Hello,

We supply feed and robot axes to machine builders and need an AC servo motor with position feedback and a way to hold the axis when power is off. We expect to take 3,000 a year. It's a mid-priced product: cost matters, but a stopped machine costs our customers more.

It must give 23 N m at stall, 55 N m for short bursts, and 3.5 kW at 2,000 rpm. Our drive is rated at 140 V, gives 22 A continuously and 60 A briefly, and commutates eight poles. It expects 2,500 lines a turn, an index and three commutation signals on 5 V, and a contact that opens when the winding overheats. Some axes hang with 10 N m on the shaft; we want them held at least twice over. There's 24 V for this.

The motor hangs by its face in a 200 mm bore, on four M12 bolts on a 265 mm circle. Behind the face there's room for 245 mm square and 265 mm of length; connectors may reach 160 mm above the axis. It's fitted with a hoist, and must stay under 35 kg.

The shaft end is fixed by our pinions: 102 mm projection, 1:10 taper, 32 mm at its large end and 58 mm long, M20 x 1.5 thread, half-moon key 7 x 25. Expect 1,600 N across the shaft 53 mm in front of the face, and 800 N pushing it in.

Gear oil splashes the face. The rest sees dust and coolant spray, so IP54, at up to 40 °C, with class F insulation. Existing cables end in MIL-DTL-5015 plugs: 24-10 for power, 22-14 for signals and 10SL-4 for the 24 V.

The position sensor must be replaceable with the motor still on its machine.

Regards

---

**What the axis asks of the motor**

Three cases size the motor: 23 N m held at stall, which is a heat problem; 55 N m in bursts, which is a magnetic one; and 1,600 N on the taper, which is a bearing problem. At 2,000 rpm, 3.5 kW needs only 3,500 / 209 = 17 N m. The room is wide and short, 245 mm square by 265 mm, and it must also hold a brake and a position sensor.

**Wide and flat, because the length is spent elsewhere**

Torque goes with bore squared times stack length. I take a bore of 145 mm and a stack of 40 mm. At 23 N m the rotor's skin carries about 18 kPa of shear, and 42 kPa at the peak. A slimmer motor with a 100 mm bore would need 40 x 1.45² = 84 mm of stack.

From the mounting face the lengths are 32 mm of front housing, 40 of stack, 94 of rear housing, 1.6 of gasket and 71 of cover: 238.6 mm. The slim motor's extra 44 mm would make that 283 mm, which is too long.

The stack is its own outer wall, an octagon 219 mm across flats. A casing round it would add a piece and another joint in the path of the heat. Four M8 bolts in the octagon's corners clamp the stack between the housings. Each housing centres on the sheets by four spigot segments of 208 mm, in windows stamped together with the bore, because the air gap is only 0.7 mm.

**Enough flux from 40 mm of iron**

Drawing 21.8 A for 23 N m means an induced phase voltage of 23 x 209 / (3 x 21.8) = 73.5 V. With 88 turns a phase at 133 Hz, that takes a mean gap field of about 0.65 T.

Magnets standing like spokes give each pole two faces of 34 mm, so 68 mm of magnet feeds a pole 57 mm wide. Ferrite at 0.4 T would reach 0.48 T at best, before leakage. The sixteen magnets are therefore NdFeB of 1.23 T, 34 x 13 x 19.5 mm.

They sit between packs of ten 2 mm DC01 sheets, whose hooks hold them in and out. At 2,000 rpm a pack and its magnet pull outward with no more than 0.25 x 209² x 0.055 = 600 N. The 10 mm steel rod through the pack, held at the end plate and the middle disc, bends at 600 x 20 / 8 / 98 = 15 MPa. End plates and disc are stainless 304, so they don't short the magnets.

The rotor's two halves stand 9° apart. Against a ripple that repeats every 15°, this leaves about a third of its main part.

**Copper and heat at stall**

There are 24 slots and twelve coils of 22 turns, with two 1.5 mm wires in hand. At 21.8 A that's 6.2 A/mm², and 2.3 kg of hot copper loses about 240 W. Most of it must leave through the flange, so the stall rating holds only with the motor bolted to a machine. A thermostat on each phase opens at 140 °C, below the 155 °C of class F.

**A shaft that carries the pinion**

The bearings sit 160.5 mm apart, and the load acts 61.5 mm ahead of the front one. That bearing takes 1,600 x 222 / 160.5 = 2.2 kN and the rear one 0.6 kN.

A 6207 in front is held both ways. Inward thrust passes through a circlip and the bearing into a 5.5 mm shoulder in the housing. The 6205 behind floats against a wave washer. Its seat is a steel sleeve, because a 52 mm bore in aluminium would open by about 0.04 mm over 80 K.

The C45 shaft bends most at the front circlip groove: 1,600 N x 53 mm on a 33 mm section is 24 MPa. The groove's sharp corners may raise that fourfold, to 96 MPa, against some 250 MPa that C45 bears in rotating bending.

**Holding a hanging axis**

The brake is a bought spring-applied unit of 32 N m at 24 V, keyed to the shaft. It bolts inside the rear housing's end wall, and its front end reaches 2 mm into the ring of end turns. A band closes its gap against dust. Its leads and the thermostats' pass the end wall through a sealed gland, so brake dust stays out of the sensor's room.

**Reading the angle without the motor's tolerances**

The cheapest sensor is a disc fixed to the motor shaft. An optical disc runs 0.6 mm from its chip, and the stack alone varies by ±0.25 mm, before heat and bearing play.

I give the coder two small bearings of its own and drive it through an Oldham slider with 0.6 mm of end play at each face. It then comes off as a unit, which the brief wants. Slots let it turn 3° each way to line up with the poles, and marks on its rim and on a post of the rear housing record the place. At 2,000 rpm, 2,500 lines make 83 kHz; the chip reads 400 kHz.

**How the pieces are made**

- Both housings are gravity die-cast in A356 and machined: the flange is 10 to 14 mm thick beside walls of about 5 mm. The rear die needs one slide, for the power connector's window.
- The cover's walls are mostly 3.5 mm, which suits pressure die casting in A380.
- Progressive dies stamp 240,000 stator and 480,000 pole sheets a year.
- Shaft, sleeve, bearing plate and the coder's housing, shaft, spacer and hub are turned. The rotor's rods are headed and ground, and its plates laser-cut and bored.
- The slider and the coder's dust ring are moulded.
- Slot liners, wedges and most gaskets are cut on rule dies; the small brake gasket is laser-cut.

**Leads and sealing**

Three bought receptacles fit the customer's plugs. Two leads a phase are soldered to the power one, with slack round the brake so the receptacle can be lifted out. The earth lead ends on its own screw in the rear housing, and two spring pins press on every sheet to earth the stack. The cover's leads end in plugs.

Gaskets lie under the cover and receptacles, and sealant in the housing joints. A lip seal in the front plate faces the gear oil.

**Building it round live magnets**

1. The magnets come magnetised and are pushed into the core from a guide. The core is cured and pressed onto the shaft at no more than 80 °C.
2. The shaft goes into the front bearing, followed by circlip and plate.
3. The stator is lowered over the rotor on two guide rods, with the shaft held between centres against the magnets' pull.
4. The rear housing follows with sleeve and brake, then the tie bolts, rear bearing, slider, coder and cover.

For service, two screws release the cover and four the coder.

**Check against the brief**

- 23 N m at stall within 22 A: to be tested; calculated at 21.8 A, with the flange bolted on.
- 55 N m within 60 A: to be tested; estimated at 58 A.
- 3.5 kW at 2,000 rpm: missed on paper at 140 V while the magnets are cold, as the next line shows, and to be tested warm.
- 140 V: missed on paper while the magnets are cold. At 2,000 rpm coils of 24 turns would induce 139 V, and some 5 V lost in the copper at 17 N m would make 144 V before the winding's inductance adds its share. The 22 turns need 139 x 22 / 24 + 5 = 132 V before inductance, whose share has to be worked out. Cold magnets, which could bring 24 turns to some 150 V, still induce 150 x 22 / 24 = 138 V, and the 2 V left don't cover copper and inductance; a turn less would take 21.8 x 22 / 21 = 22.8 A at stall. So the drive must also advance its current at speed to weaken the field, for which 17 N m leaves current to spare. Question to the buyer: can it? Whether the drive then holds full speed is to be tested.
- Eight poles, 2,500 lines, index and commutation signals on 5 V: met by layout. The chip's pin-out must be checked on its data sheet before boards are ordered.
- Overheating contact: to be tested.
- Holding 10 N m twice over: met, 32 N m.
- Room: met, with 221 mm square, 238.6 mm behind the face, and connectors to 143 mm above the axis before the cables are plugged in. The 17 mm left below the 160 mm limit are too little for a plug on the power connector. The buyer must say whether the limit includes plugs; if so, this connector must lie along the housing instead of standing on it.
- Mass under 35 kg, fitted by hoist: met on an estimate of 31 kg, with two M8 lifting threads, whose eye bolts carry 80 kg each; to be weighed.
- Bore, bolts, shaft end and cable plugs: met, with a 200 mm pilot, four 15 mm holes on 265 mm, a 102 mm shaft end with 1:10 taper of 32 x 58 mm, M20 x 1.5 and key 7 x 25, and 24-10, 22-14 and 10SL-4 receptacles.
- Shaft loads: met for strength. With both loads at full speed all the time, the front bearing lasts (25.5 / 2.6)³ x 10⁶ / 120,000 = about 7,900 h, so such an axis needs planned bearing changes.
- IP54, oil, 40 °C and class F: to be tested, but the slot liners and wedges already miss class F. Their PET film is rated for about 130 °C, less than the thermostats allow, and must give way to an aramid laminate. The coder should run near 100 °C; its electronics are rated for 120 °C or more, but its NBR seals are near their limit and must become FKM.
- Sensor replaceable on the machine: missed in the 265 mm given, and met only where about 300 mm is free behind the face, because the cover must draw back 60 mm to clear the coder. Question to the buyer: can 35 mm more be cleared for service? If not, the rear housing must become deeper and take over the signal and brake connectors: a cover that comes off in the 26 mm free can be only 71 - (60 - 26) = 37 mm deep, too little for the signal connector's 41 mm flange. A new coder also needs a newly fitted slider and lining up with the poles. Doing that by current would open the brake under a hanging axis, so such an axis must be propped first, and the new coder is set by its marks with the brake on: the line on its rim goes to the one scribed on the rear housing's post when the motor was first lined up. Their accuracy is to be tested. The slider's backlash is an estimated 0.10 to 0.14° cold, nearly one line, and less when warm.
- 3,000 a year: met by the processes chosen. Cost: not costed.

The model below doesn't have the deeper rear housing, the aramid slot insulation or the FKM seals. I'm holding its release until the winding's inductance is worked out and the buyer has answered about the room and the drive.

design.py (build123d, millimetres) builds the pieces and their assembly, and ends with product, the parts list, where each made piece names the folder of its shop programs. Its other words: bodies: what moves as one, the first standing still; joins: how the copies of a body hold; joints: a tree, each at 0 in the pose drawn; flexible: thin and springy; cables: drawn only; order: each copy with the way it comes from, and how far; show: about six seconds of the product at work; beside: lies by the product; in_place: wound, tied or threaded where it sits; yearly: how many are made in a year; spec: the ratings, loads, sizes and flows of such a product; drives: what moves each axis; tools: tool points with their payload. Part 1 of 3:

FILE: design.py
"""Flat AC servo motor, 23 N m, 2000 rpm, 8 poles, with holding brake and optical pulse coder.

Pieces are built with z along the shaft toward the rear and y up; angles are seen from the rear.
A station is a distance behind the flange face.
"""
import functools
import math

from build123d import *


# ---------------------------------------------------------------- fits and allowances
STOCK, COVER_STOCK = 1.2, 0.6  # left where the gravity-cast housings and the pressure-cast cover are machined
SKIM = 1  # taken off cast faces that only have to be flat
SEAT_FIT, ROD_FIT = 0.01, 0.04  # over the bore: k5 bearing seats, and the rotor's rods in their reamed holes
SHRINK_FIT = 0.08  # the rotor's stainless plates on the shaft and the steel sleeve in the rear housing, which still grip at 100 C
SPIGOT_PLAY, SLIDE_PLAY, CLOSE_PLAY = 0.05, 0.03, 0.01
LEAD_IN = 0.5
TAP_DRILL = {2.5: 2.05, 3: 2.5, 4: 3.3, 5: 4.2, 6: 5, 8: 6.8, 16: 14.5}
PITCH = {2.5: 0.45, 3: 0.5, 4: 0.7, 5: 0.8, 6: 1, 8: 1.25, 16: 1.5}
CLEARANCE = {2.5: 2.7, 3: 3.4, 4: 4.5, 5: 5.5, 8: 9}
DRILL_POINT = 140

# ---------------------------------------------------------------- main lengths
FRONT_L, STACK_L, REAR_L, COVER_L = 32, 40, 95, 71
GASKET_T, GASKET_GAP = 1, 0.85  # under the receptacles, squeezed by 15 %
COVER_GASKET_T, COVER_GASKET_GAP = 2, 1.6  # on a machined land; 1.8 N m on the cover screws squeezes it by 20 %
REAR_AT = FRONT_L + STACK_L
LAND = REAR_L - SKIM
COVER_AT = REAR_AT + LAND + COVER_GASKET_GAP
BODY_AF, BODY_CORNER = 219, 3
# Each housing centres on the stator by a spigot in four segments, which enter windows stamped with the bore
SPIGOT_D, SPIGOT_FROM, SPIGOT_W, SPIGOT_H, SPIGOT_LEAD, WINDOW_PLAY = 208, 101.5, 10, 3, 0.7, 0.7

# ---------------------------------------------------------------- front housing
FLANGE, FLANGE_R, FLANGE_T, FLANGE_BEVEL, FLANGE_DRAFT = 221, 15, 10, 1.5, 1.5
AXIS_H = FLANGE / 2
MOUNT_PCD, MOUNT_D, MOUNT_SINK = 265, 15, 18  # PCD 265 flange, for M12 bolts
PAD_D, PAD_TOP = 24, 14
PILOT_D, PILOT_H, PILOT_BORE, PILOT_CHAMFER = 200, 6, 185, 1
FLOOR_AT, FLOOR_T = -1.5, 5
HUB_D, HUB_H = 116, 11
FACE_RIB_W, FACE_RIB_H = 8, 2.5
FRONT_FOOT, FRONT_DRAFT, FRONT_ROOM_AF, FRONT_ROOM_DRAFT = 8, 1, 209, 2
TIE_PCD, TIE_START, TIE_BOLT, TIE_L = 222, 22.5, 8, 80
TIE_CBORE, TIE_SEAT, TIE_SINK, TIE_BOSS_D = 14, 9.5, 15.8, 16.4
DOWEL_ANGLES, DOWEL_D, DOWEL_L, DOWEL_DEPTH, DOWEL_BOSS_D = (157.5, 337.5), 6, 60, 10, 12
PIN_WALL, PIN_SLOT = 1.2, 0.7  # ISO 8752
GUSSET_OFF, GUSSET_OUT, GUSSET_L, GUSSET_T = 30, 13, 15.5, 4
EYE_X, EYE_D, EYE_THREAD, FRONT_EYE_AT = 60, 15, 8, 19
EYE_DEPTH, EYE_DRILLED, EYE_SEAT_D, EYE_SKIM = 15, 17, 17, 0.3  # for a JIS B 1168 M8 eye bolt, whose 16 collar clears the flange
FRONT_BEARING = (35, 72, 17, 47)  # 6207: bore, outside, width, inner ring
FRONT_BOSS_D, FRONT_BOSS_END, FRONT_SHOULDER_D = 83, 22.5, 65  # the shoulder behind the bearing is 5.5 thick
WEB_T, WEB_H, WEB_R = 4, 8, 71  # ribs behind the floor

# ---------------------------------------------------------------- bearing plate and shaft seal
PLATE_D, PLATE_T, PLATE_PCD, PLATE_SCREW, PLATE_SCREW_L = 106, 7.8, 88, 5, 16
PLATE_CBORE, PLATE_CBORE_DEPTH, PLATE_PLAY = 10, 5.5, 0.1
PLATE_GAP = 0.2  # filled with sealant: the plate bears on the bearing alone, with 4 N m on its screws
PLATE_SEAT = PLATE_T + PLATE_GAP - HUB_H
PLATE_TAP, PLATE_DRILLED, PLATE_BOSS_D, PLATE_BOSS_END = 15, 18, 12, 18
SEAL_D, SEAL_W, SEAL_DEPTH, SEAL_SHOULDER_D = 52, 7, 7.5, 48  # rotary shaft seal 35 x 52 x 7
PLATE_RELIEF_D, PLATE_RELIEF_DEPTH = 64, 1.5  # clears the bearing's seal

# ---------------------------------------------------------------- shaft
SHAFT_OUT, THREAD_D, THREAD_PITCH, THREAD_L, THREAD_RUNOUT = 102, 20, 1.5, 22, 3
TAPER_D, TAPER_L, TAPER = 32, 58, 1 / 10  # 1:10 taper shaft end
TAPER_END = THREAD_L - SHAFT_OUT
TAPER_TOP = TAPER_END + TAPER_L
TAPER_SMALL_D = TAPER_D - TAPER * TAPER_L
TRACK_FROM, TRACK_LEAD = -14, 3
MOON_D, MOON_W, MOON_H, MOON_AT, MOON_SEAT_FLOOR = 25, 7, 10, -53, 6.5  # JIS B 1302 half-moon key 7 x 25
FRONT_CENTRE = (7, 3, 9)  # centre hole: cone, drill, depth
REAR_CENTRE = (10.6, 5, 13)  # it also takes the peg of the coupling's slider
FRONT_CLIP = dict(groove=33, t=1.5, lug=5.6, b=3.9, hole=2.5, wide=5, gap=5)  # DIN 471 35 x 1.5
REAR_CLIP = dict(groove=23.9, t=1.2, lug=4.4, b=3, hole=2, wide=4, gap=4.2)  # DIN 471 25 x 1.2
CLIP_PLAY = 0.1
SHOULDER_D, CORE_SEAT_D, CORE_LEAD, COLLAR_D, COLLAR_L, NECK_D = 42, 45, 5, 50, 5, 40
BRAKE_KEY = dict(w=8, h=7, l=20, depth=4, hub=3.3)  # DIN 6885, with the depths of its keyways in shaft and hub
CORE_KEY = dict(w=14, h=9, l=63, depth=5.5, hub=3.8)  # DIN 6885
SHAFT_END = 182.5

# ---------------------------------------------------------------- stator
SHEET_T, BORE_D, SLOTS, POLES = 0.5, 145, 24, 8
SHEETS = round(STACK_L / SHEET_T)  # nominal: each stack is gauged under load, and brought to 40 +/- 0.25 by a sheet more or less
SLOT_PITCH = 360 / SLOTS
TOOTH_W, SLOT_MOUTH, SLOT_FROM, SLOT_TO = 11, 3.5, 74.5, 93
SLOT_LEAN = math.radians(SLOT_PITCH / 2)
SLOT_CENTRE = (SLOT_TO + TOOTH_W / 2) / (1 + math.sin(SLOT_LEAN))
SLOT_R = SLOT_TO - SLOT_CENTRE
LINER_T, CUFF, CLOTH_T = 0.3, 3, 0.3
WEDGE_T, WEDGE_LAP, WEDGE_BEND = 0.35, 4, 0.5  # a channel, whose legs lap inside the liner
TURNS, WIRE_D = 22, 1.5  # two wires in hand: 87 mm2 with their enamel, half of the lined slot and 65 % of an end turn
TURN_FROM, TURN_TO = 7, 26  # end turns, beyond the stack
TIER_W, TIER_GAP, TIER_INNER, NECK_W = 7.2, 0.4, 76, 19
TIER_R = {phase: TIER_INNER + k * (TIER_W + TIER_GAP) for k, phase in enumerate("WVU")}
PHASE_ANGLE = {"U": 90, "V": 120, "W": 60}
COIL_SPAN, COIL_OVER = 360 / POLES, 7.2
THERMOSTAT, THERMOSTAT_ANGLE = (7, 16, 3.5), {"W": -20, "U": 0, "V": 19}  # one on the last coil of each phase

# ---------------------------------------------------------------- rotor
AIR_GAP = 0.7
ROTOR_R = BORE_D / 2 - AIR_GAP
POLE_T, POLE_SHEETS = 2, 10  # the strip is ordered to +0/-0.05 (EN 10140), so a pack, pressed together on its dimples, is 19.5 to 20 long
POLE_FACE_R, POLE_INNER_R, POLE_CORNER, HOOK = 35, 28, 1, 2
SKEW = 4.5  # each pole lies so far off its rod; the rear packs are turned over, so that the two halves' torque ripples cancel
DIMPLE_D, DIMPLE_H, DIMPLE_PCD, DIMPLE_HOLE, DIMPLE_FIT = 3.8, 1, 82, 3.9, 0.02  # the die is so much wider than its punch, so the peg grips in the next pit
MAGNET_T, MAGNET_H, MAGNET_L, MAGNET_FROM, BOND = 13, 34, 19.5, 31, 0.1
DISC_T, END_PLATE_T, ROTOR_PLATE_D = 4, 6, 136
ROD_D, ROD_END_D, ROD_PCD, ROD_OUT, ROD_HOLE, ROD_CHAMFER = 10, 8, 104, 1, 10.1, 0.6
PACK_L = POLE_SHEETS * POLE_T
CORE_L = 2 * PACK_L + DISC_T
CORE_AT = FRONT_L + (STACK_L - CORE_L) / 2
ROD_L = CORE_L + 2 * (END_PLATE_T + ROD_OUT)
COLLAR_AT = CORE_AT + CORE_L + END_PLATE_T
CORE_KEY_AT = CORE_AT - END_PLATE_T + CORE_KEY["l"] / 2

# ---------------------------------------------------------------- rear housing, z from its stator face
PARTING, BEAD_H, BEAD_W, REAR_DRAFT, REAR_BACK_DRAFT = 69, 0.3, 1, 1, 2  # the die's parting leaves a fine bead all round
REAR_AF = FLANGE - 2 * BEAD_H
REAR_GATE = (70, 4)  # underneath, trimmed level with the bead
REAR_ROOM_AF, REAR_ROOM_DRAFT, END_WALL = 210, 1, 5
REAR_TIE_BOSS_D, TIE_TAP, TIE_DRILLED = 14, 20, 25
PEDESTAL_TOP = 121
REAR_BEARING = (25, 52, 15, 33.6)  # 6205
REAR_BOSS_D, CODER_SEAT, POST_D, POST_START = 69, 120, 10, 67.5
SLEEVE_D, SLEEVE_FROM, SLEEVE_COLLAR_D, SLEEVE_COLLAR_T, SLEEVE_SUNK = 58, 89, 62, 2, 0.2  # steel seat of the floating bearing
SLEEVE_END = CODER_SEAT - SLEEVE_SUNK
SLEEVE_SEAT = SLEEVE_END - SLEEVE_COLLAR_T
BRAKE_SEAT, BRAKE_RING, BRAKE_ANGLE, REGISTER_H = 88, (61, 71), 22.5, 5
BRAKE_SCREW, BRAKE_SCREW_L, BRAKE_BOSS_D, BRAKE_BOSS_END = 6, 80, 13, 106
GLAND_R, GLAND_THREAD, GLAND_THREAD_L, GLAND_AF, GLAND_HEX, GLAND_H = 81, 16, 6, 19, 4.6, 19  # M16 x 1.5 cable gland
GLAND_BORE, GLAND_SEAL_BORE, GLAND_SEAL_L, GLAND_SQUEEZE = 11, 5.2, 9, 1.2  # the plugs pass its bore before the slit seal goes in
EARTH_R, EARTH_ANGLE, EARTH_SEAT, EARTH_BOSS_D, EARTH_SCREW, EARTH_SCREW_L = 83, 60, 81, 12, 5, 12
TERMINAL_W, TERMINAL_T, TERMINAL_L, TERMINAL_TUBE, TERMINAL_CRIMP = 8.5, 1.7, 20, 4.8, 7  # ring terminal 4 mm2
EARTH_WASHER = (5.1, 9.2, 1.2)  # DIN 127 B
LUG_L, LUG_T, LUG_H, LUG_PLAY = 30, 3.5, 4, 0.3  # they centre cover and gasket

# ---------------------------------------------------------------- cover
COVER_AF, COVER_DRAFT, COVER_WALL, COVER_EDGE, COVER_CORNER = 186.5, 1.5, 3.5, 2, 5
COVER_SCREW_R, COVER_SCREW_ANGLES = 94, (112.5, 292.5)
COVER_SCREW, COVER_SCREW_L, COVER_TAP, COVER_DRILLED = 5, 45, 13, 16
NOTCH_D, NOTCH_FROM, NOTCH_WALL, COVER_BOSS_D = 12.5, 33, 2.5, 12
SIGNAL_AT, BRAKE_SOCKET_AT, BRAKE_SOCKET_ANGLE = 39, 35, 45
SOCKET_PAD = 3.5  # thickens the wall, so that the receptacles' screws end in blind holes
LAND_R = COVER_AF / 2 - COVER_WALL - LUG_PLAY

# ---------------------------------------------------------------- MIL-DTL-5015 box receptacles
POWER = dict(flange=44.5, corner=4.8, holes=34.9, thread=38.1, tpi=18, nose=36.5, bore=33.5, high=21, barrel=34, window=35,
             pin=3.6, spacing=9.1, rings=1, sunk=2.5)  # MS3102A24-10P
SIGNAL = dict(flange=41.3, corner=4.8, holes=31.8, thread=34.9, tpi=18, nose=33.3, bore=30.3, high=21, barrel=31, window=32,
              pin=1.6, spacing=4.9, rings=2, sunk=7)  # MS3102A22-14P
BRAKE_SOCKET = dict(flange=25.4, corner=3.6, holes=18.3, thread=15.9, tpi=24, nose=14.4, bore=11.6, high=17, barrel=15, window=16,
                    pin=1.6, spacing=4.6, rings=0, sunk=3)  # MS3102A10SL-4P
SOCKET_FLANGE_T, SOCKET_BARREL_L, SOCKET_CUP_L, SOCKET_HOLE, SOCKET_SCREW, SOCKET_SCREW_L = 3, 8, 4, 3.2, 3, 8
SOCKET_TAP, SOCKET_DRILLED = 4.9, 5.7
LABEL_W, LABEL_L, LABEL_T, LABEL_AT = 49, 47, 0.2, 44.5

# ---------------------------------------------------------------- spring-applied brake, 32 N m
BRAKE_D, BRAKE_L, BRAKE_PCD, BRAKE_HOLE, BRAKE_SLEEVE = 148, 63.9, 132, 6.4, 11
BRAKE_FLANGE, BRAKE_DISC, BRAKE_PLATE, BRAKE_GAP = 9, 10, 8, 0.3
BRAKE_HUB_D, BRAKE_HUB_L, BRAKE_WIRE = 42, 25, 1.8
BRAKE_BAND_T, BRAKE_BAND_LAP = 1.5, 3
BRAKE_COIL_AT = BRAKE_FLANGE + BRAKE_DISC + BRAKE_PLATE + BRAKE_GAP
BRAKE_LEADS_AT = BRAKE_COIL_AT + 0.3 * (BRAKE_L - BRAKE_COIL_AT)
BRAKE_LEADS_FROM, BRAKE_LEADS_END = BRAKE_D / 2 - 2.75, BRAKE_D / 2 + 14.75
BRAKE_AT = REAR_AT + BRAKE_SEAT
BRAKE_HUB_AT = BRAKE_AT - BRAKE_FLANGE - BRAKE_HUB_L
BRAKE_KEY_AT = BRAKE_HUB_AT + BRAKE_HUB_L / 2
REAR_FLOAT = 1.5  # the rear bearing's outer ring stands clear of the brake, so that the wave washer preloads the balls
SPACER_D, SPACER_BORE, SPACER_L = 32, 25.2, BRAKE_FLANGE + REAR_FLOAT
REAR_BEARING_AT = BRAKE_AT + REAR_FLOAT
REAR_CLIP_AT = REAR_BEARING_AT + REAR_BEARING[2]
REAR_WAVE = (51.6, 43.5, 0.6, 2.4)  # outside, inside, sheet, working height; 3.9 high when free
BRAKE_PLUG_AT, BRAKE_PLUG, BRAKE_PLUG_PITCH = (80, -4, 198), (5.7, 14, 4), 2.54  # it hangs in the brake's leads

# ---------------------------------------------------------------- pulse coder, z from its mounting face
CODER_AT = REAR_AT + CODER_SEAT
CODER_D, CODER_PCD, CODER_SCREW, CODER_SCREW_L, CODER_TAP, CODER_DRILLED = 116, 106, 4, 20, 12, 15
CODER_SETTING = 3  # degrees each way: slots let it be turned into line with the poles
CODER_SLOT_L = CLEARANCE[CODER_SCREW] + round(CODER_PCD * math.radians(CODER_SETTING), 1)
MARK_W, MARK_L, MARK_DEPTH = 0.4, 3, 0.2  # a line on the coder's rim, and one scribed on a post once the coder is in line, drawn at mid-setting
CODER_WASHER = (4.3, 9, 0.8)
CODER_FLOOR, CODER_RIM, CODER_NOSE_D, CODER_NOSE_END = 8, 9.5, 68, 15.5
CODER_SPIGOT_L = CODER_AT - REAR_CLIP_AT - REAR_WAVE[3]
CODER_RECESS_D, CODER_SHOULDER_D, CODER_SHOULDER_T = 40, 19, 1.5  # the shoulder stands between the bearings
O_RING, O_RING_AT, O_GROOVE_D, O_GROOVE_W = (48, 2), -6, 48.8, 2.7
CODER_BEARING, CODER_BEARING_PLAY = (10, 22, 6, 13.8), 0.02  # 6900: the front one floats; the rear one rests on the shoulder, and glue fills its play
CODER_WAVE = (21.6, 17.8, 0.3, 1.2)  # 1.7 high when free; it lies between the shoulder and the front bearing
CODER_SPACER_L = CODER_WAVE[3] + CODER_SHOULDER_T
CODER_BEARING_AT = (CODER_NOSE_END - 2 * CODER_BEARING[2] - CODER_SPACER_L, CODER_NOSE_END - CODER_BEARING[2])
SLIDER_D, SLIDER_T, SLIDER_PLAY = 26, 2.5, 0.6  # the play at each face takes up the stack's tolerance twice over
TONGUE_L, TONGUE_H, TONGUE_STOCK, PEG_D, PEG_L = 24, 4.2, 0.2, 3.8, 9.5
DRIVE_SLOT_W, DRIVE_SLOT_DEPTH, DRIVE_LEAD, MOUTH_D = 4, 4.5, 0.7, 6  # tongues and slots have a lead-in; an end mill of 6 cuts the motor shaft's
TONGUE_W = DRIVE_SLOT_W - CLOSE_PLAY  # each tongue is milled to its measured slot, with 0.01 to 0.015 of play, and greased; warm, it grows to fill the slot
MOUTH_AT = SHAFT_END + math.sqrt((MOUTH_D / 2) ** 2 - (DRIVE_SLOT_W / 2 + DRIVE_LEAD) ** 2)
CODER_HEAD_AT = SHAFT_END + SLIDER_T + 2 * SLIDER_PLAY - CODER_AT
CODER_COLLAR_D, CODER_COLLAR_L, CODER_TAIL_D, TAIL_FLAT = 13, 0.7, 8, 3.5  # the flat lies along the drive slot, and clocks the hub
DISC_HUB_D, DISC_HUB_FLANGE, DISC_HUB_END, DISC_BOND = 21, 1, 21.5, 0.15
CODER_SEAT_END, CODER_TAIL_END = CODER_NOSE_END - 0.3, DISC_HUB_END - 0.3  # both end short, so that the screw clamps hub, inner rings and spacer
HUB_SCREW, HUB_SCREW_L, HUB_TAP, HUB_DRILLED, HUB_WASHER = 4, 8, 8.5, 11, (4.3, 12, 1)
HUB_ACCESS, DOT_D, DOT_T = 6.5, 12, 0.2  # a hole in the main board, and the sticker that then keeps dust out
BOARD_T, BOARD_HOLE, WASHER_T = 1.6, 3.2, 0.5
DETECTOR_AT = CODER_NOSE_END + WASHER_T
DETECTOR_TOP = DETECTOR_AT + BOARD_T
DETECTOR_X, DETECTOR_Y = (-20, 20), (-31.5, -11)
DETECTOR_SCREWS, DETECTOR_SCREW, DETECTOR_SCREW_L, DETECTOR_TAP, DETECTOR_DRILLED = [(-15, -17), (15, -17)], 2.5, 8, 7.5, 9
DETECTOR_PINS, DETECTOR_PIN, DETECTOR_PIN_L, DETECTOR_PIN_DEPTH, DETECTOR_PIN_HOLE = [(-14, -26), (8, -14.5)], 2, 6, 4, 2.05
PIN_RIDGES = 0.06  # by so much a grooved pin's ridges stand over its diameter, on average
SENSOR, SENSOR_T, SENSOR_GAP, TRACK_R = 5, 0.9, 0.6, 14.5
CODE_DISC_D, CODE_DISC_BORE, CODE_DISC_T = 33.2, 18, 1
CODE_DISC_AT = DETECTOR_TOP + SENSOR_T + SENSOR_GAP
RING_D, RING_WALL, RING_TOP, RING_PLAY, RING_DRAFT = 96, 2, 28.5, 0.3, 1
RING_PCD, RING_BOSS_D, RING_SCREW, RING_SCREW_L = 80, 7.4, 3, 30
BRIDGE_AT, BRIDGE_W = 21.2, 9
LED_D, LED_FLANGE_D, LED_FLANGE_T, LED_L, LED_LENS_H, LED_LEADS = 4.7, 5.4, 0.4, 6, 1.2, 2.54  # TO-46 can with a collimating lens
LED_AT, LED_TUBE_D, LED_PLAY = 27.7, 8, 0.15
LINK_AT, LINK_PAIRS, LINK_PITCH, LINK_PIN, LINK_L, LINK_SOCKET_H = (12, -26), 5, 2, 0.5, 10, 4.3  # pin strip and socket between the boards
SIGNAL_HEADER_AT, THERMO_HEADER_AT, HEADER_HOLE, PLUG_GRIP = (0, 34), (36, 8), 0.8, 0.04

# ---------------------------------------------------------------- loose parts, on the floor
NUT_AF, NUT_H, NUT_AT, NUT_TURN = 30, 18, (-88, -41.5), 25
LOCK_WASHER, LOCK_WASHER_AT = (20.2, 33.6, 4), (-41, -46.5)
MOON_LIES_AT = (-82.7, -71.3)

ON_FLOOR = (Align.CENTER, Align.CENTER, Align.MIN)


# ================================================================ helpers
def tan(degrees):
    return math.tan(math.radians(degrees))


def polar(radius, degrees):
    return radius * math.cos(math.radians(degrees)), radius * math.sin(math.radians(degrees))


def circle_of(diameter, count, start=0):
    return [polar(diameter / 2, start + k * 360 / count) for k in range(count)]


MOUNT_HOLES = circle_of(MOUNT_PCD, 4, 45)
TIE_HOLES = circle_of(TIE_PCD, 4, TIE_START)
DOWEL_HOLES = [polar(TIE_PCD / 2, a) for a in DOWEL_ANGLES]
PLATE_HOLES = circle_of(PLATE_PCD, 4)
ROD_HOLES = circle_of(ROD_PCD, POLES)
DIMPLES = circle_of(DIMPLE_PCD, POLES)
BRAKE_HOLES = circle_of(BRAKE_PCD, 3, BRAKE_ANGLE + 60)
CODER_HOLES = circle_of(CODER_PCD, 4, POST_START)
RING_HOLES = circle_of(RING_PCD, 4, 45)
COVER_HOLES = [polar(COVER_SCREW_R, a) for a in COVER_SCREW_ANGLES]
GLAND_AT = polar(GLAND_R, BRAKE_ANGLE)
EARTH_AT = polar(EARTH_R, EARTH_ANGLE)
LINK_HOLES = [(LINK_AT[0] + (k - (LINK_PAIRS - 1) / 2) * LINK_PITCH, LINK_AT[1] + row * LINK_PITCH / 2) for k in range(LINK_PAIRS) for row in (-1, 1)]
LED_HOLES = [(side * LED_LEADS / 2, -TRACK_R) for side in (-1, 1)]
SIGNAL_PINS = [(2 * (k // 2) - 8, 2 * (k % 2)) for k in range(18)]
THERMO_PINS = [(-1, 0), (1, 0)]
THERMO_HOLES = [(THERMO_HEADER_AT[0] + y, THERMO_HEADER_AT[1] - x) for x, y in THERMO_PINS]  # its mouth faces +x


def level(z):
    return Plane.XY.offset(z)


def octagon(across, corner=BODY_CORNER):
    with BuildSketch() as sketch:
        RegularPolygon(across / 2, 8, major_radius=False, rotation=22.5)
        fillet(sketch.vertices(), corner)
    return sketch.sketch


def square(side, corner=0):
    with BuildSketch() as sketch:
        if corner:
            RectangleRounded(side, side, corner)
        else:
            Rectangle(side, side)
    return sketch.sketch


def drafted(outline, start, end, draft):
    """The outline, drawn from z = start to z = end; it narrows by the draft on its way."""
    with BuildPart() as part:
        with BuildSketch(level(start)):
            add(outline)
        extrude(amount=abs(end - start), dir=(0, 0, 1 if end > start else -1), taper=draft)
    return part.part


def turned(profile):
    """A solid of revolution about z, through corners (radius, z) or (radius, z, fillet)."""
    with BuildPart() as part:
        with BuildSketch(Plane.XZ) as sketch:
            with BuildLine():
                Polyline(*[p[:2] for p in profile], close=True)
            make_face()
            for p in profile:
                if len(p) > 2:
                    fillet(sketch.vertices().sort_by_distance((p[0], p[1], 0))[0], p[2])
        revolve(axis=Axis.Z)
    return part.part


def boss(diameter, start, end, draft):
    """A round boss or core pin, of that diameter at z = start, narrowing toward z = end."""
    return turned([(0, start), (diameter / 2, start), (diameter / 2 - abs(end - start) * tan(draft), end), (0, end)])


def rib(r_from, r_to, thick, start, end, draft):
    """A radial rib along x, of that thickness at z = start."""
    with BuildSketch() as foot:
        with Locations(((r_from + r_to) / 2, 0)):
            Rectangle(r_to - r_from, thick)
    return drafted(foot.sketch, start, end, draft)


def roots(part, z):
    """The edges round all that stands on the part's largest face at that height."""
    face = max((f for f in part.faces().filter_by(Plane.XY) if abs(f.center().Z - z) < 0.01), key=lambda f: f.area)
    return [edge for wire in face.inner_wires() for edge in wire.edges()]


def point_length(diameter):
    return diameter / 2 / tan(DRILL_POINT / 2)


def blind_hole(diameter, depth, drill, drilled, sink=LEAD_IN):
    """A tapped or reamed hole from z = 0 toward +z, with its chamfer and the drilled hole beyond it."""
    return turned([(0, -2), (diameter / 2 + sink, -2), (diameter / 2 + sink, 0), (diameter / 2, sink), (diameter / 2, depth),
                   (drill / 2, depth), (drill / 2, drilled), (0, drilled + point_length(drill))])


def tapped(size, depth, drilled):
    return blind_hole(size, depth, TAP_DRILL[size], drilled, min(LEAD_IN, size / 10))


def through(diameter, start, end):
    return boss(diameter, start, end, 0)


def spots(points, z=0, flip=False):
    """Places for features that point to the rear, or to the front if flipped."""
    return [Pos(x, y, z) * Rot(180 * flip, 0, 0) for x, y in points]


def spigot_ribs(tip, floor):
    """One on each tie bolt's boss; their tips stand over the rim, as stock for the spigot."""
    with BuildPart() as ribs:
        with PolarLocations(0, 4, TIE_START):
            add(rib(SPIGOT_FROM, SPIGOT_D / 2 + STOCK, SPIGOT_W, tip, floor, -1))
    return ribs.part


def stator_face():
    """What is cut from a housing's rim, which lies at z = 0, to leave its spigot."""
    r, clear = (SPIGOT_D - SPIGOT_PLAY) / 2, SPIGOT_H + 2 * STOCK
    return turned([(0, SPIGOT_H), (r - SPIGOT_LEAD, SPIGOT_H), (r, SPIGOT_H - SPIGOT_LEAD), (r, 0), (FLANGE, 0), (FLANGE, clear), (0, clear)])


def lifting_thread():
    """From the top of its boss at z = 0, which is skimmed flat for the eye's collar."""
    with BuildPart() as cut:
        add(through(EYE_SEAT_D, -2, EYE_SKIM))
        with Locations((0, 0, EYE_SKIM)):
            add(tapped(EYE_THREAD, EYE_DEPTH, EYE_DRILLED))
    return cut.part


def socket_holes(size):
    return [(sx * size["holes"] / 2, sy * size["holes"] / 2) for sx, sy in ((1, 1), (-1, 1), (-1, -1), (1, -1))]


def socket_pins(size):
    """Contacts in rows of a hexagon; the smallest shell has two."""
    n, step = size["rings"], size["spacing"]
    if n == 0:
        return [(-step / 2, 0), (step / 2, 0)]
    return [((k - (2 * n - abs(row)) / 2) * step, row * step * math.sqrt(3) / 2) for row in range(-n, n + 1) for k in range(2 * n + 1 - abs(row))]


def cover_face(z, angle):
    """A place on one of the cover's sloping faces, with its z pointing out."""
    return Rot(0, 0, angle - 90) * Pos(0, COVER_AF / 2 - z * tan(COVER_DRAFT), z) * Rot(COVER_DRAFT - 90, 0, 0)


POWER_SEAT = Pos(0, PEDESTAL_TOP, PARTING) * Rot(-90, 0, 0)
SIGNAL_SEAT = cover_face(SIGNAL_AT, 90)
BRAKE_SOCKET_SEAT = cover_face(BRAKE_SOCKET_AT, BRAKE_SOCKET_ANGLE)
FRONT_FOOT_AF = BODY_AF + 2 * (FRONT_L - FRONT_FOOT) * tan(FRONT_DRAFT)
FRONT_EYE_TOP = BODY_AF / 2 + (FRONT_L - FRONT_EYE_AT) * tan(FRONT_DRAFT)


# ================================================================ front housing
def front_room():
    """The room for the front end turns, with bosses for tie bolts and pins in its corners."""
    floor, rim = FLOOR_AT + FLOOR_T, FRONT_L + STOCK
    with BuildPart() as room:
        add(drafted(octagon(FRONT_ROOM_AF, 8), rim, floor, FRONT_ROOM_DRAFT))
        fillet(room.edges().group_by(Axis.Z)[0], 2)
        for points, diameter in ((TIE_HOLES, TIE_BOSS_D), (DOWEL_HOLES, DOWEL_BOSS_D)):
            with Locations(*points):
                add(boss(diameter, rim, floor, -FRONT_ROOM_DRAFT), mode=Mode.SUBTRACT)
    return room.part


def front_eye_boss():
    inner = BODY_AF / 2 * tan(22.5) - 2
    with BuildPart() as eye:
        with BuildSketch(Plane.XZ.offset(-AXIS_H)) as plan:
            end = FRONT_EYE_AT + EYE_D / 2
            Polygon((inner, FLANGE_T - 1), (EYE_X + EYE_D / 2 + 0.3, FLANGE_T - 1), (EYE_X + EYE_D / 2 - 0.2, end), (inner, end), align=None)
            fillet(plan.vertices().group_by(Axis.Y)[-1].sort_by(Axis.X)[-1], EYE_D / 2)
        extrude(amount=2 * EYE_D)
        add(drafted(square(FRONT_FOOT_AF), FRONT_FOOT, FRONT_L, FRONT_DRAFT), mode=Mode.INTERSECT)
    return eye.part


def gusset():
    """Braces the flange against a sloping side of the octagon, which faces +x here."""
    side = BODY_AF / 2
    with BuildPart() as part:
        with BuildSketch(level(FLANGE_T)):
            with Locations((side - 2, 0)):
                Rectangle(GUSSET_OUT + 2, GUSSET_T, align=(Align.MIN, Align.CENTER))
        with BuildSketch(level(FLANGE_T + GUSSET_L)):
            with Locations((side - 2, 0)):
                Rectangle(2, GUSSET_T / 2, align=(Align.MIN, Align.CENTER))
        loft(ruled=True)
    return part.part


@functools.cache
def front_casting():
    """As it leaves the die, which parts at the flange's bevel."""
    floor, rim, width, boss_end = FLOOR_AT + FLOOR_T, FRONT_L + STOCK, FRONT_BEARING[2], FRONT_BOSS_END + SKIM
    pilot, recess, hub, plate, seat = PILOT_D / 2 + STOCK, PILOT_BORE / 2, HUB_D / 2, PLATE_D / 2 - STOCK, FRONT_BEARING[1] / 2 - STOCK
    with BuildPart() as casting:
        add(drafted(square(FLANGE, FLANGE_R), FLANGE_BEVEL, FLANGE_T, FLANGE_DRAFT))
        fillet(casting.edges().group_by(Axis.Z)[-1], 0.8)
        add(drafted(square(FLANGE, FLANGE_R), FLANGE_BEVEL, -STOCK, 35))
        add(drafted(octagon(FRONT_FOOT_AF), FRONT_FOOT, rim, FRONT_DRAFT))
        with Locations(*MOUNT_HOLES):
            add(boss(PAD_D, FLANGE_T, PAD_TOP + STOCK, 12))
        add(front_eye_boss())
        sides = [Rot(0, 0, a) * Pos(0, off) for a in (45, 135, 225, 315) for off in (-GUSSET_OFF, GUSSET_OFF) if (a, off) != (45, GUSSET_OFF)]
        with Locations(*sides):
            add(gusset())
        add(front_room(), mode=Mode.SUBTRACT)
        # pilot, floor and hub
        add(turned([(0, 0), (pilot + 0.3, 0), (pilot, -PILOT_H - STOCK), (recess + 0.2, -PILOT_H - STOCK), (recess - 0.2, FLOOR_AT, 1.5),
                    (hub + 0.6, FLOOR_AT, 2.5), (hub, -HUB_H - STOCK), (0, -HUB_H - STOCK)]))
        with PolarLocations(0, 4):
            add(rib(hub - 2, recess + 3, FACE_RIB_W, FLOOR_AT + 0.5, FLOOR_AT - FACE_RIB_H, 25))
        # bearing boss with its ribs and screw bosses
        add(turned([(0, floor - 1), (FRONT_BOSS_D / 2 + 0.6, floor - 1), (FRONT_BOSS_D / 2, boss_end, 1.5), (0, boss_end)]))
        with Locations(*PLATE_HOLES):
            add(boss(PLATE_BOSS_D, floor - 1, PLATE_BOSS_END, 3))
        with PolarLocations(0, 8):
            add(rib(FRONT_BOSS_D / 2 - 2, WEB_R, WEB_T, floor - 1, floor + WEB_H, 3))
        fillet(roots(casting.part, floor), 1.5)
        add(turned([(0, -HUB_H - STOCK), (plate, -HUB_H - STOCK), (plate - 0.45, PLATE_SEAT - STOCK), (seat, PLATE_SEAT - STOCK), (seat - 0.6, width - STOCK),
                    (FRONT_SHOULDER_D / 2, width - STOCK), (FRONT_SHOULDER_D / 2 + 0.4, boss_end), (0, boss_end)]), mode=Mode.SUBTRACT)
        add(spigot_ribs(rim + SPIGOT_H, floor - 1))
        # cored bolt holes
        with Locations(*MOUNT_HOLES):
            add(boss(MOUNT_D - 2 * STOCK, PAD_TOP + STOCK, -STOCK, 2), mode=Mode.SUBTRACT)
        with Locations(*TIE_HOLES):
            add(boss(TIE_CBORE - 2, -STOCK, TIE_SEAT - STOCK, 3), mode=Mode.SUBTRACT)
    return casting.part


def make_front_housing():
    pilot, plate, seat, far = PILOT_D / 2, PLATE_D / 2, FRONT_BEARING[1] / 2, FLANGE
    with BuildPart() as housing:
        add(front_casting())
        # flange face, pilot, plate recess and bearing seat
        add(turned([(far, 0), (pilot, 0), (pilot, PILOT_CHAMFER - PILOT_H), (pilot - PILOT_CHAMFER, -PILOT_H), (WEB_R, -PILOT_H), (WEB_R, -HUB_H),
                    (plate + LEAD_IN, -HUB_H), (plate, LEAD_IN - HUB_H), (plate, PLATE_SEAT), (seat + LEAD_IN, PLATE_SEAT), (seat, PLATE_SEAT + LEAD_IN),
                    (seat, FRONT_BEARING[2]), (0, FRONT_BEARING[2]), (0, -2 * HUB_H), (far, -2 * HUB_H)]), mode=Mode.SUBTRACT)
        with Locations((0, 0, FRONT_L)):
            add(stator_face(), mode=Mode.SUBTRACT)
        add(through(PLATE_PCD, FRONT_BOSS_END, FRONT_L), mode=Mode.SUBTRACT)
        with Locations(*MOUNT_HOLES):
            add(turned([(0, 0), (MOUNT_SINK / 2, 0), (MOUNT_D / 2, (MOUNT_SINK - MOUNT_D) / 2), (MOUNT_D / 2, PAD_TOP), (PAD_D / 2, PAD_TOP),
                        (PAD_D / 2, PAD_TOP + 2 * STOCK), (0, PAD_TOP + 2 * STOCK)]), mode=Mode.SUBTRACT)
        with Locations(*TIE_HOLES):
            add(turned([(0, 0), (TIE_SINK / 2, 0), (TIE_CBORE / 2, (TIE_SINK - TIE_CBORE) / 2), (TIE_CBORE / 2, TIE_SEAT), (CLEARANCE[TIE_BOLT] / 2, TIE_SEAT),
                        (CLEARANCE[TIE_BOLT] / 2, FRONT_L), (0, FRONT_L)]), mode=Mode.SUBTRACT)
        with Locations(*spots(DOWEL_HOLES, FRONT_L, flip=True)):
            add(blind_hole(DOWEL_D, DOWEL_DEPTH, DOWEL_D - 0.2, DOWEL_DEPTH + 2), mode=Mode.SUBTRACT)
        with Locations(*spots(PLATE_HOLES, PLATE_SEAT)):
            add(tapped(PLATE_SCREW, PLATE_TAP, PLATE_DRILLED), mode=Mode.SUBTRACT)
        with Locations(Pos(EYE_X, FRONT_EYE_TOP, FRONT_EYE_AT) * Rot(90, 0, 0)):
            add(lifting_thread(), mode=Mode.SUBTRACT)
    return housing.part


def plate_profile():
    """Front face at z = 0; the spigot behind it clamps the bearing's outer ring."""
    rim, spigot, seal, c = PLATE_D / 2 - PLATE_PLAY, (FRONT_BEARING[1] - SPIGOT_PLAY) / 2, SEAL_D / 2, LEAD_IN
    return [(seal + c, 0), (rim - c, 0), (rim, c), (rim, PLATE_T - c), (rim - c, PLATE_T), (spigot, PLATE_T), (spigot, HUB_H - c), (spigot - c, HUB_H),
            (PLATE_RELIEF_D / 2, HUB_H), (PLATE_RELIEF_D / 2, HUB_H - PLATE_RELIEF_DEPTH), (SEAL_SHOULDER_D / 2, HUB_H - PLATE_RELIEF_DEPTH),
            (SEAL_SHOULDER_D / 2, SEAL_DEPTH), (seal, SEAL_DEPTH), (seal, 2 * c)]


def make_bearing_plate():
    with BuildPart() as plate:
        add(turned(plate_profile()))
        with Locations(*PLATE_HOLES):
            add(through(CLEARANCE[PLATE_SCREW], 0, HUB_H), mode=Mode.SUBTRACT)
            add(through(PLATE_CBORE, 0, PLATE_CBORE_DEPTH), mode=Mode.SUBTRACT)
    return plate.part


# ================================================================ rear housing
def double_drafted(outline):
    """Drawn both ways from the rear housing's parting line."""
    with BuildPart() as part:
        add(drafted(outline, PARTING, -STOCK, REAR_DRAFT))
        add(drafted(outline, PARTING, REAR_L, REAR_BACK_DRAFT))
    return part.part


def rear_room():
    """The room for the rear end turns and the brake."""
    floor = REAR_L - END_WALL
    with BuildPart() as room:
        add(drafted(octagon(REAR_ROOM_AF, 8), -STOCK, floor, REAR_ROOM_DRAFT))
        fillet(room.edges().group_by(Axis.Z)[-1], 2)
        for points, diameter in ((TIE_HOLES, REAR_TIE_BOSS_D), (DOWEL_HOLES, DOWEL_BOSS_D)):
            with Locations(*points):
                add(boss(diameter, -STOCK, floor, -REAR_ROOM_DRAFT), mode=Mode.SUBTRACT)
    return room.part


def pedestal():
    """Carries the power receptacle; the parting line runs through its middle."""
    half, lean, top = POWER["flange"] / 2, POWER["flange"] / 2 * tan(REAR_BACK_DRAFT), PEDESTAL_TOP + STOCK
    with BuildPart() as part:
        with BuildSketch(Plane.XZ.offset(-top - 1)) as plan:
            with Locations((0, PARTING)):
                Polygon((half + lean, 0), (half, half), (-half, half), (-half - lean, 0), (-half, -half), (half, -half), align=None)
            fillet([v for v in plan.vertices() if abs(v.Y - PARTING) > 1], POWER["corner"])
        extrude(amount=top + 3 - REAR_AF / 2)
        add(double_drafted(square(2 * (top + 0.3))), mode=Mode.INTERSECT)
    return part.part


def rear_eye_boss():
    with BuildPart() as eye:
        with BuildSketch(Plane.XZ.offset(-AXIS_H)):
            with Locations((-EYE_X + EYE_D / 2 + 1, PARTING)):
                SlotCenterToCenter(EYE_D + 2, EYE_D)
        extrude(amount=2 * EYE_D)
        add(double_drafted(square(REAR_AF)), mode=Mode.INTERSECT)
    return eye.part


def window_core():
    """The slide's pin, which cores the pedestal."""
    with BuildPart() as pin:
        with Locations(POWER_SEAT):
            add(boss(POWER["window"] - 2 * STOCK, 2, -24, 2))
    return pin.part


@functools.cache
def rear_casting():
    """As it leaves the die."""
    floor, seat, top = REAR_L - END_WALL, BRAKE_SEAT - STOCK, CODER_SEAT + STOCK
    bore = SLEEVE_D / 2 - STOCK
    with BuildPart() as casting:
        add(double_drafted(octagon(REAR_AF)))
        fillet(casting.edges().group_by(Axis.Z)[-1], 1.5)
        for side in (-1, 1):
            add(drafted(octagon(REAR_AF + 2 * BEAD_H), PARTING, PARTING + side * BEAD_W / 2, 10))
        add(pedestal())
        add(rear_eye_boss())
        add(rear_room(), mode=Mode.SUBTRACT)
        add(spigot_ribs(-STOCK - SPIGOT_H, floor + 1))
        # inside the end wall: brake seat, register ribs, bosses
        add(turned([(BRAKE_RING[0] - 0.6, floor + 1), (BRAKE_RING[0], seat), (BRAKE_RING[1], seat), (BRAKE_RING[1] + 0.6, floor + 1)]))
        with PolarLocations(0, 8):
            add(rib(BRAKE_D / 2 - STOCK - 0.3, REAR_ROOM_AF / 2 + 1, WEB_T + 0.5, floor + 1, BRAKE_SEAT - REGISTER_H, 3))
        with Locations(EARTH_AT):
            add(boss(EARTH_BOSS_D, floor + 1, EARTH_SEAT - STOCK, 3))
        with Locations(*COVER_HOLES):
            add(boss(13, floor + 1, REAR_L - COVER_DRILLED - 3, 3))
        with PolarLocations(0, 2, COVER_SCREW_ANGLES[0]):
            add(rib(COVER_SCREW_R, SPIGOT_D / 2 + 2, 12, floor + 1, REAR_L - COVER_DRILLED - 3, 3))
        # behind the end wall: bearing boss, posts for the pulse coder, brake bosses, lugs
        add(boss(REAR_BOSS_D + 1.6, REAR_L - 1, top, 2))
        with Locations(*CODER_HOLES):
            add(boss(POST_D + 1.8, REAR_L - 1, top, 2))
        with Locations(*BRAKE_HOLES):
            add(boss(BRAKE_BOSS_D + 1, REAR_L - 1, BRAKE_BOSS_END, 3))
        fillet(roots(casting.part, REAR_L), 1.5)
        with PolarLocations(0, 4, POST_START):
            add(rib(REAR_BOSS_D / 2 - 2, CODER_PCD / 2, WEB_T + 0.5, REAR_L - 1, CODER_SEAT - 4, 2))
        with PolarLocations(0, 4):
            add(drafted(lug_outline(LAND_R), REAR_L, REAR_L + LUG_H, 10))
        # cored holes
        add(turned([(0, floor), (bore, floor), (bore - 0.5, (floor + top) / 2), (bore, top), (0, top)]), mode=Mode.SUBTRACT)
        add(window_core(), mode=Mode.SUBTRACT)
    return casting.part


def lug_outline(outer):
    with BuildSketch() as sketch:
        with Locations((outer - LUG_T / 2, 0)):
            Rectangle(LUG_T, LUG_L)
    return sketch.sketch

def make_rear_housing():
    bore, collar, register = SLEEVE_D / 2, SLEEVE_COLLAR_D / 2 + 0.25, BRAKE_D / 2 + 0.1
    with BuildPart() as housing:
        add(rear_casting())
        with Locations((0, -REAR_AF / 2 - BEAD_H, PARTING)):
            Box(REAR_GATE[0], 1, REAR_GATE[1], align=(Align.CENTER, Align.MIN, Align.CENTER))
        with Locations(Rot(180, 0, 0)):
            add(stator_face(), mode=Mode.SUBTRACT)
        split(bisect_by=level(CODER_SEAT), keep=Keep.BOTTOM)
        # brake seat with its register, and the seat of the bearing's sleeve
        add(turned([(0, BRAKE_SEAT - REGISTER_H - 1), (register, BRAKE_SEAT - REGISTER_H - 1), (register, BRAKE_SEAT), (bore, BRAKE_SEAT),
                    (bore, SLEEVE_SEAT - LEAD_IN), (bore + LEAD_IN, SLEEVE_SEAT), (collar, SLEEVE_SEAT), (collar, CODER_SEAT), (0, CODER_SEAT)]), mode=Mode.SUBTRACT)
        with Locations(*spots(TIE_HOLES)):
            add(tapped(TIE_BOLT, TIE_TAP, TIE_DRILLED), mode=Mode.SUBTRACT)
        with Locations(*spots(DOWEL_HOLES)):
            add(blind_hole(DOWEL_D, DOWEL_DEPTH + 1, DOWEL_D - 0.2, DOWEL_DEPTH + 3), mode=Mode.SUBTRACT)
        with Locations(*BRAKE_HOLES):
            add(through(BRAKE_SCREW, BRAKE_SEAT, BRAKE_BOSS_END), mode=Mode.SUBTRACT)
        with Locations(EARTH_AT):
            add(through(EARTH_BOSS_D, EARTH_SEAT - 2 * STOCK, EARTH_SEAT), mode=Mode.SUBTRACT)
            add(through(EARTH_SCREW, EARTH_SEAT, REAR_L), mode=Mode.SUBTRACT)
        with Locations(GLAND_AT):
            add(through(GLAND_THREAD, BRAKE_SEAT, REAR_L), mode=Mode.SUBTRACT)
        with Locations(*spots(CODER_HOLES, CODER_SEAT, flip=True)):
            add(tapped(CODER_SCREW, CODER_TAP, CODER_DRILLED), mode=Mode.SUBTRACT)
        with Locations(Rot(0, 0, POST_START) * Pos(CODER_D / 2, 0, CODER_SEAT)):
            Box(2 * MARK_DEPTH, MARK_W, 2 * MARK_L, mode=Mode.SUBTRACT)
        # land of the cover's gasket, which also sizes the lugs
        add(turned([(LAND_R, LAND), (REAR_AF, LAND), (REAR_AF, CODER_SEAT), (LAND_R, CODER_SEAT)]), mode=Mode.SUBTRACT)
        with Locations(*COVER_HOLES):
            add(through(COVER_BOSS_D + 2, LAND, REAR_L), mode=Mode.SUBTRACT)
        with Locations(*spots(COVER_HOLES, LAND, flip=True)):
            add(tapped(COVER_SCREW, COVER_TAP, COVER_DRILLED), mode=Mode.SUBTRACT)
        # seat of the power receptacle, and the lifting thread
        with Locations(POWER_SEAT):
            Box(2 * POWER["flange"], 2 * POWER["flange"], 2, align=ON_FLOOR, mode=Mode.SUBTRACT)
            add(through(POWER["window"], 0, -22), mode=Mode.SUBTRACT)
        with Locations(*[POWER_SEAT * spot for spot in spots(socket_holes(POWER), flip=True)]):
            add(tapped(SOCKET_SCREW, SOCKET_TAP, SOCKET_DRILLED), mode=Mode.SUBTRACT)
        with Locations(Pos(-EYE_X, REAR_AF / 2, PARTING) * Rot(90, 0, 0)):
            add(lifting_thread(), mode=Mode.SUBTRACT)
    return housing.part


def sleeve_profile():
    """Its bore closes a little as it is shrunk in, and is then honed to H6; drawn as fitted"""
    bore, seat, collar, c = REAR_BEARING[1] / 2, (SLEEVE_D + SHRINK_FIT) / 2, SLEEVE_COLLAR_D / 2, LEAD_IN
    return [(seat - c, SLEEVE_FROM), (seat, SLEEVE_FROM + 2 * c), (seat, SLEEVE_SEAT), (collar, SLEEVE_SEAT), (collar, SLEEVE_END),
            (bore + 2 * c * tan(30), SLEEVE_END), (bore, SLEEVE_END - 2 * c), (bore, SLEEVE_FROM)]


def make_bearing_sleeve():
    with BuildPart() as sleeve:
        add(turned(sleeve_profile()))
    return sleeve.part


# ================================================================ cover
def notch_outline(width):
    """Round at the upper cover screw, and open toward the top face."""
    with BuildSketch() as sketch:
        with Locations((COVER_HOLES[0][0], COVER_HOLES[0][1] + 15)):
            SlotCenterToCenter(30, width, rotation=90)
    return sketch.sketch


def cover_room():
    """The room for the pulse coder, less the screw bosses and the pads behind the receptacles."""
    floor = COVER_L - COVER_WALL
    with BuildPart() as room:
        add(drafted(octagon(COVER_AF - 2 * COVER_WALL + 2 * COVER_STOCK * tan(COVER_DRAFT), 4), -COVER_STOCK, floor, COVER_DRAFT))
        fillet(room.edges().group_by(Axis.Z)[-1], 1.5)
        with PolarLocations(0, 2):
            add(drafted(notch_outline(COVER_BOSS_D), -COVER_STOCK, NOTCH_FROM, -COVER_DRAFT), mode=Mode.SUBTRACT)
            add(drafted(notch_outline(NOTCH_D + 2 * NOTCH_WALL), NOTCH_FROM - COVER_WALL, floor, -COVER_DRAFT), mode=Mode.SUBTRACT)
        for seat, size in ((SIGNAL_SEAT, SIGNAL), (BRAKE_SOCKET_SEAT, BRAKE_SOCKET)):
            half, deep = size["flange"] / 2, COVER_WALL + SOCKET_PAD
            with BuildSketch(Plane(seat * Pos(0, half) * Rot(90, 0, 0))):
                Rectangle(2 * half, 2 * deep)
            with BuildSketch(Plane(seat * Pos(0, -2 * half - 15) * Rot(90, 0, 0))):
                Rectangle(2 * half + 5, 2 * deep)
            loft(ruled=True, mode=Mode.SUBTRACT)
    return room.part


@functools.cache
def cover_casting():
    """As it leaves the die, which parts at the rim."""
    with BuildPart() as casting:
        add(drafted(octagon(COVER_AF + 2 * COVER_STOCK * tan(COVER_DRAFT), COVER_CORNER), -COVER_STOCK, COVER_L, COVER_DRAFT))
        fillet(casting.edges().group_by(Axis.Z)[-1], COVER_EDGE)
        add(cover_room(), mode=Mode.SUBTRACT)
        with PolarLocations(0, 2):
            add(drafted(notch_outline(NOTCH_D), NOTCH_FROM, COVER_L + 1, -COVER_DRAFT), mode=Mode.SUBTRACT)
        with Locations(*COVER_HOLES):
            add(boss(CLEARANCE[COVER_SCREW], NOTCH_FROM, -COVER_STOCK, -COVER_DRAFT), mode=Mode.SUBTRACT)
    return casting.part


def make_cover():
    with BuildPart() as cover:
        add(cover_casting())
        split(bisect_by=level(0), keep=Keep.TOP)
        for seat, size in ((SIGNAL_SEAT, SIGNAL), (BRAKE_SOCKET_SEAT, BRAKE_SOCKET)):
            with Locations(seat):
                add(through(size["window"], 1, -COVER_WALL - SOCKET_PAD - 1), mode=Mode.SUBTRACT)
            with Locations(*[seat * spot for spot in spots(socket_holes(size), flip=True)]):
                add(tapped(SOCKET_SCREW, SOCKET_TAP, SOCKET_DRILLED), mode=Mode.SUBTRACT)
    return cover.part


def make_cover_gasket():
    with BuildSketch() as opening:
        add(octagon(COVER_AF - 2 * COVER_WALL, 4))
        with PolarLocations(0, 2):
            add(notch_outline(COVER_BOSS_D), mode=Mode.SUBTRACT)
        offset(amount=-GASKET_T)
        offset(amount=GASKET_T)
    with BuildPart() as gasket:
        with BuildSketch():
            add(octagon(COVER_AF, COVER_CORNER))
            add(opening.sketch, mode=Mode.SUBTRACT)
            with Locations(*COVER_HOLES):
                Circle(CLEARANCE[COVER_SCREW] / 2, mode=Mode.SUBTRACT)
        extrude(amount=COVER_GASKET_T)
    return gasket.part


def socket_gasket(size):
    with BuildPart() as gasket:
        with BuildSketch():
            RectangleRounded(size["flange"] + 0.5, size["flange"] + 0.5, size["corner"])
            Circle(size["window"] / 2, mode=Mode.SUBTRACT)
            with Locations(*socket_holes(size)):
                Circle(SOCKET_HOLE / 2, mode=Mode.SUBTRACT)
        extrude(amount=GASKET_T)
    return gasket.part


def make_power_gasket():
    return socket_gasket(POWER)


def make_signal_gasket():
    return socket_gasket(SIGNAL)


def make_brake_gasket():
    return socket_gasket(BRAKE_SOCKET)


def make_rating_plate():
    with BuildPart() as label:
        with BuildSketch():
            RectangleRounded(LABEL_W, LABEL_L, 0.5)
        extrude(amount=LABEL_T)
    return label.part


# ================================================================ shaft and rotor
def shaft_profile():
    """The outline (radius, station) from the threaded end to the coupling end, without grooves."""
    front, core, rear = (FRONT_BEARING[0] + SEAT_FIT) / 2, (CORE_SEAT_D + SHRINK_FIT) / 2, (REAR_BEARING[0] + SEAT_FIT) / 2
    core_from, collar_end, c = CORE_AT - END_PLATE_T - 1, COLLAR_AT + COLLAR_L, LEAD_IN
    return [(THREAD_D / 2 - 1.2, -SHAFT_OUT), (THREAD_D / 2, 1.2 - SHAFT_OUT), (THREAD_D / 2, TAPER_END), (TAPER_SMALL_D / 2, TAPER_END),
            (TAPER_D / 2, TAPER_TOP), (TAPER_D / 2, TRACK_FROM - TRACK_LEAD), (front, TRACK_FROM), (front, FRONT_BEARING[2]),
            (SHOULDER_D / 2, FRONT_BEARING[2]), (SHOULDER_D / 2, core_from - CORE_LEAD), (core, core_from), (core, COLLAR_AT),
            (COLLAR_D / 2, COLLAR_AT), (COLLAR_D / 2, collar_end), (NECK_D / 2, collar_end + (COLLAR_D - NECK_D) / 2),
            (NECK_D / 2, BRAKE_HUB_AT - c), (NECK_D / 2 - c, BRAKE_HUB_AT), (rear, BRAKE_HUB_AT), (rear, SHAFT_END - 1), (rear - c, SHAFT_END)]


KEYS = [(CORE_KEY, CORE_KEY_AT, CORE_SEAT_D), (BRAKE_KEY, BRAKE_KEY_AT, REAR_BEARING[0])]
CLIP_GROOVES = [(FRONT_CLIP["groove"], -FRONT_CLIP["t"] - CLIP_PLAY, 0), (REAR_CLIP["groove"], REAR_CLIP_AT, REAR_CLIP_AT + REAR_CLIP["t"] + CLIP_PLAY)]


def centre_hole(mouth, drill, depth):
    cone = (mouth - drill) / 2 / tan(30)
    return turned([(0, 0), (mouth / 2, 0), (drill / 2, cone), (drill / 2, depth), (0, depth + point_length(drill))])


def make_shaft():
    with BuildPart() as shaft:
        add(turned([(0, -SHAFT_OUT), *shaft_profile(), (0, SHAFT_END)]))
        for groove, start, end in CLIP_GROOVES:
            add(turned([(groove / 2, start), (groove / 2 + 3, start), (groove / 2 + 3, end), (groove / 2, end)]), mode=Mode.SUBTRACT)
        for place, size in ((Pos(0, 0, -SHAFT_OUT), FRONT_CENTRE), (Pos(0, 0, SHAFT_END) * Rot(180, 0, 0), REAR_CENTRE)):
            with Locations(place):
                add(centre_hole(*size), mode=Mode.SUBTRACT)
        # seat of the half-moon key, underneath
        with Locations(Pos(0, -MOON_SEAT_FLOOR - MOON_D / 2, MOON_AT) * Rot(0, 90, 0)):
            Cylinder(MOON_D / 2, MOON_W, mode=Mode.SUBTRACT)
        # keyways of the core and the brake hub, and slot of the coupling
        for key, station, seat in KEYS:
            with BuildSketch(Plane.XZ.offset(key["depth"] - seat / 2)):
                with Locations((0, station)):
                    SlotOverall(key["l"], key["w"], rotation=90)
            extrude(amount=-key["h"], mode=Mode.SUBTRACT)
        with Locations((0, 0, SHAFT_END - DRIVE_SLOT_DEPTH)):
            Box(DRIVE_SLOT_W, COLLAR_D, DRIVE_SLOT_DEPTH, align=ON_FLOOR, mode=Mode.SUBTRACT)
        with Locations(Pos(0, 0, MOUTH_AT) * Rot(90, 0, 0)):
            Cylinder(MOUTH_D / 2, COLLAR_D, mode=Mode.SUBTRACT)
    return shaft.part


def pole_outline():
    """One sector, whose rod lies on x: a bulged face for a sine-shaped field, flanks for the magnets, and hooks under and over them."""
    flank, inner, outer = MAGNET_T / 2 + BOND, MAGNET_FROM - BOND, MAGNET_FROM + MAGNET_H + BOND
    beside = [(0, flank - HOOK), (inner, flank - HOOK), (inner, flank), (outer, flank), (outer, flank - HOOK), (BORE_D, flank - HOOK), (BORE_D, -ROTOR_R), (0, -ROTOR_R)]
    with BuildSketch() as pole:
        with PolarLocations(ROTOR_R - POLE_FACE_R, 1, SKEW):
            Circle(POLE_FACE_R)
        with PolarLocations(POLE_INNER_R, 1, SKEW):
            Rectangle(ROTOR_R, 2 * ROTOR_R, align=(Align.MIN, Align.CENTER), mode=Mode.INTERSECT)
        for side in (-1, 1):
            with Locations(Rot(0, 0, SKEW + side * 180 / POLES)):
                Polygon(*[(u, -side * v) for u, v in beside][::side], align=None, mode=Mode.SUBTRACT)
        fillet(pole.vertices().sort_by_distance((0, 0, 0))[-2:], POLE_CORNER)
    return pole.sketch


def make_pole_lamination():
    """Its half-sheared dimple locks it to the next sheet; the last one's enters the middle disc and clocks the pack."""
    with BuildPart() as pole:
        with BuildSketch():
            add(pole_outline())
            with Locations(ROD_HOLES[0]):
                Circle(ROD_HOLE / 2, mode=Mode.SUBTRACT)
        extrude(amount=POLE_T)
        with Locations(DIMPLES[0]):
            add(through(DIMPLE_D + DIMPLE_FIT, POLE_T, POLE_T + DIMPLE_H))
            add(through(DIMPLE_D, 0, DIMPLE_H), mode=Mode.SUBTRACT)
    return pole.part


def make_magnet():
    with BuildPart() as magnet:
        Box(MAGNET_H, MAGNET_T, MAGNET_L, align=(Align.MIN, Align.CENTER, Align.MIN))
        chamfer(magnet.edges().filter_by(Axis.Z), LEAD_IN)
    return magnet.part


def rotor_plate(thickness, rod_hole):
    bore, rim = CORE_SEAT_D / 2, ROTOR_PLATE_D / 2
    with BuildPart() as plate:
        add(turned([(bore, 0), (rim, 0), (rim, thickness), (bore + LEAD_IN, thickness), (bore, thickness - LEAD_IN)]))
        with Locations(*ROD_HOLES):
            add(through(rod_hole, 0, thickness), mode=Mode.SUBTRACT)
        Box(bore + CORE_KEY["hub"], CORE_KEY["w"], thickness, align=(Align.MIN, Align.CENTER, Align.MIN), mode=Mode.SUBTRACT)
    return plate.part


def make_end_plate():
    return rotor_plate(END_PLATE_T, ROD_END_D)
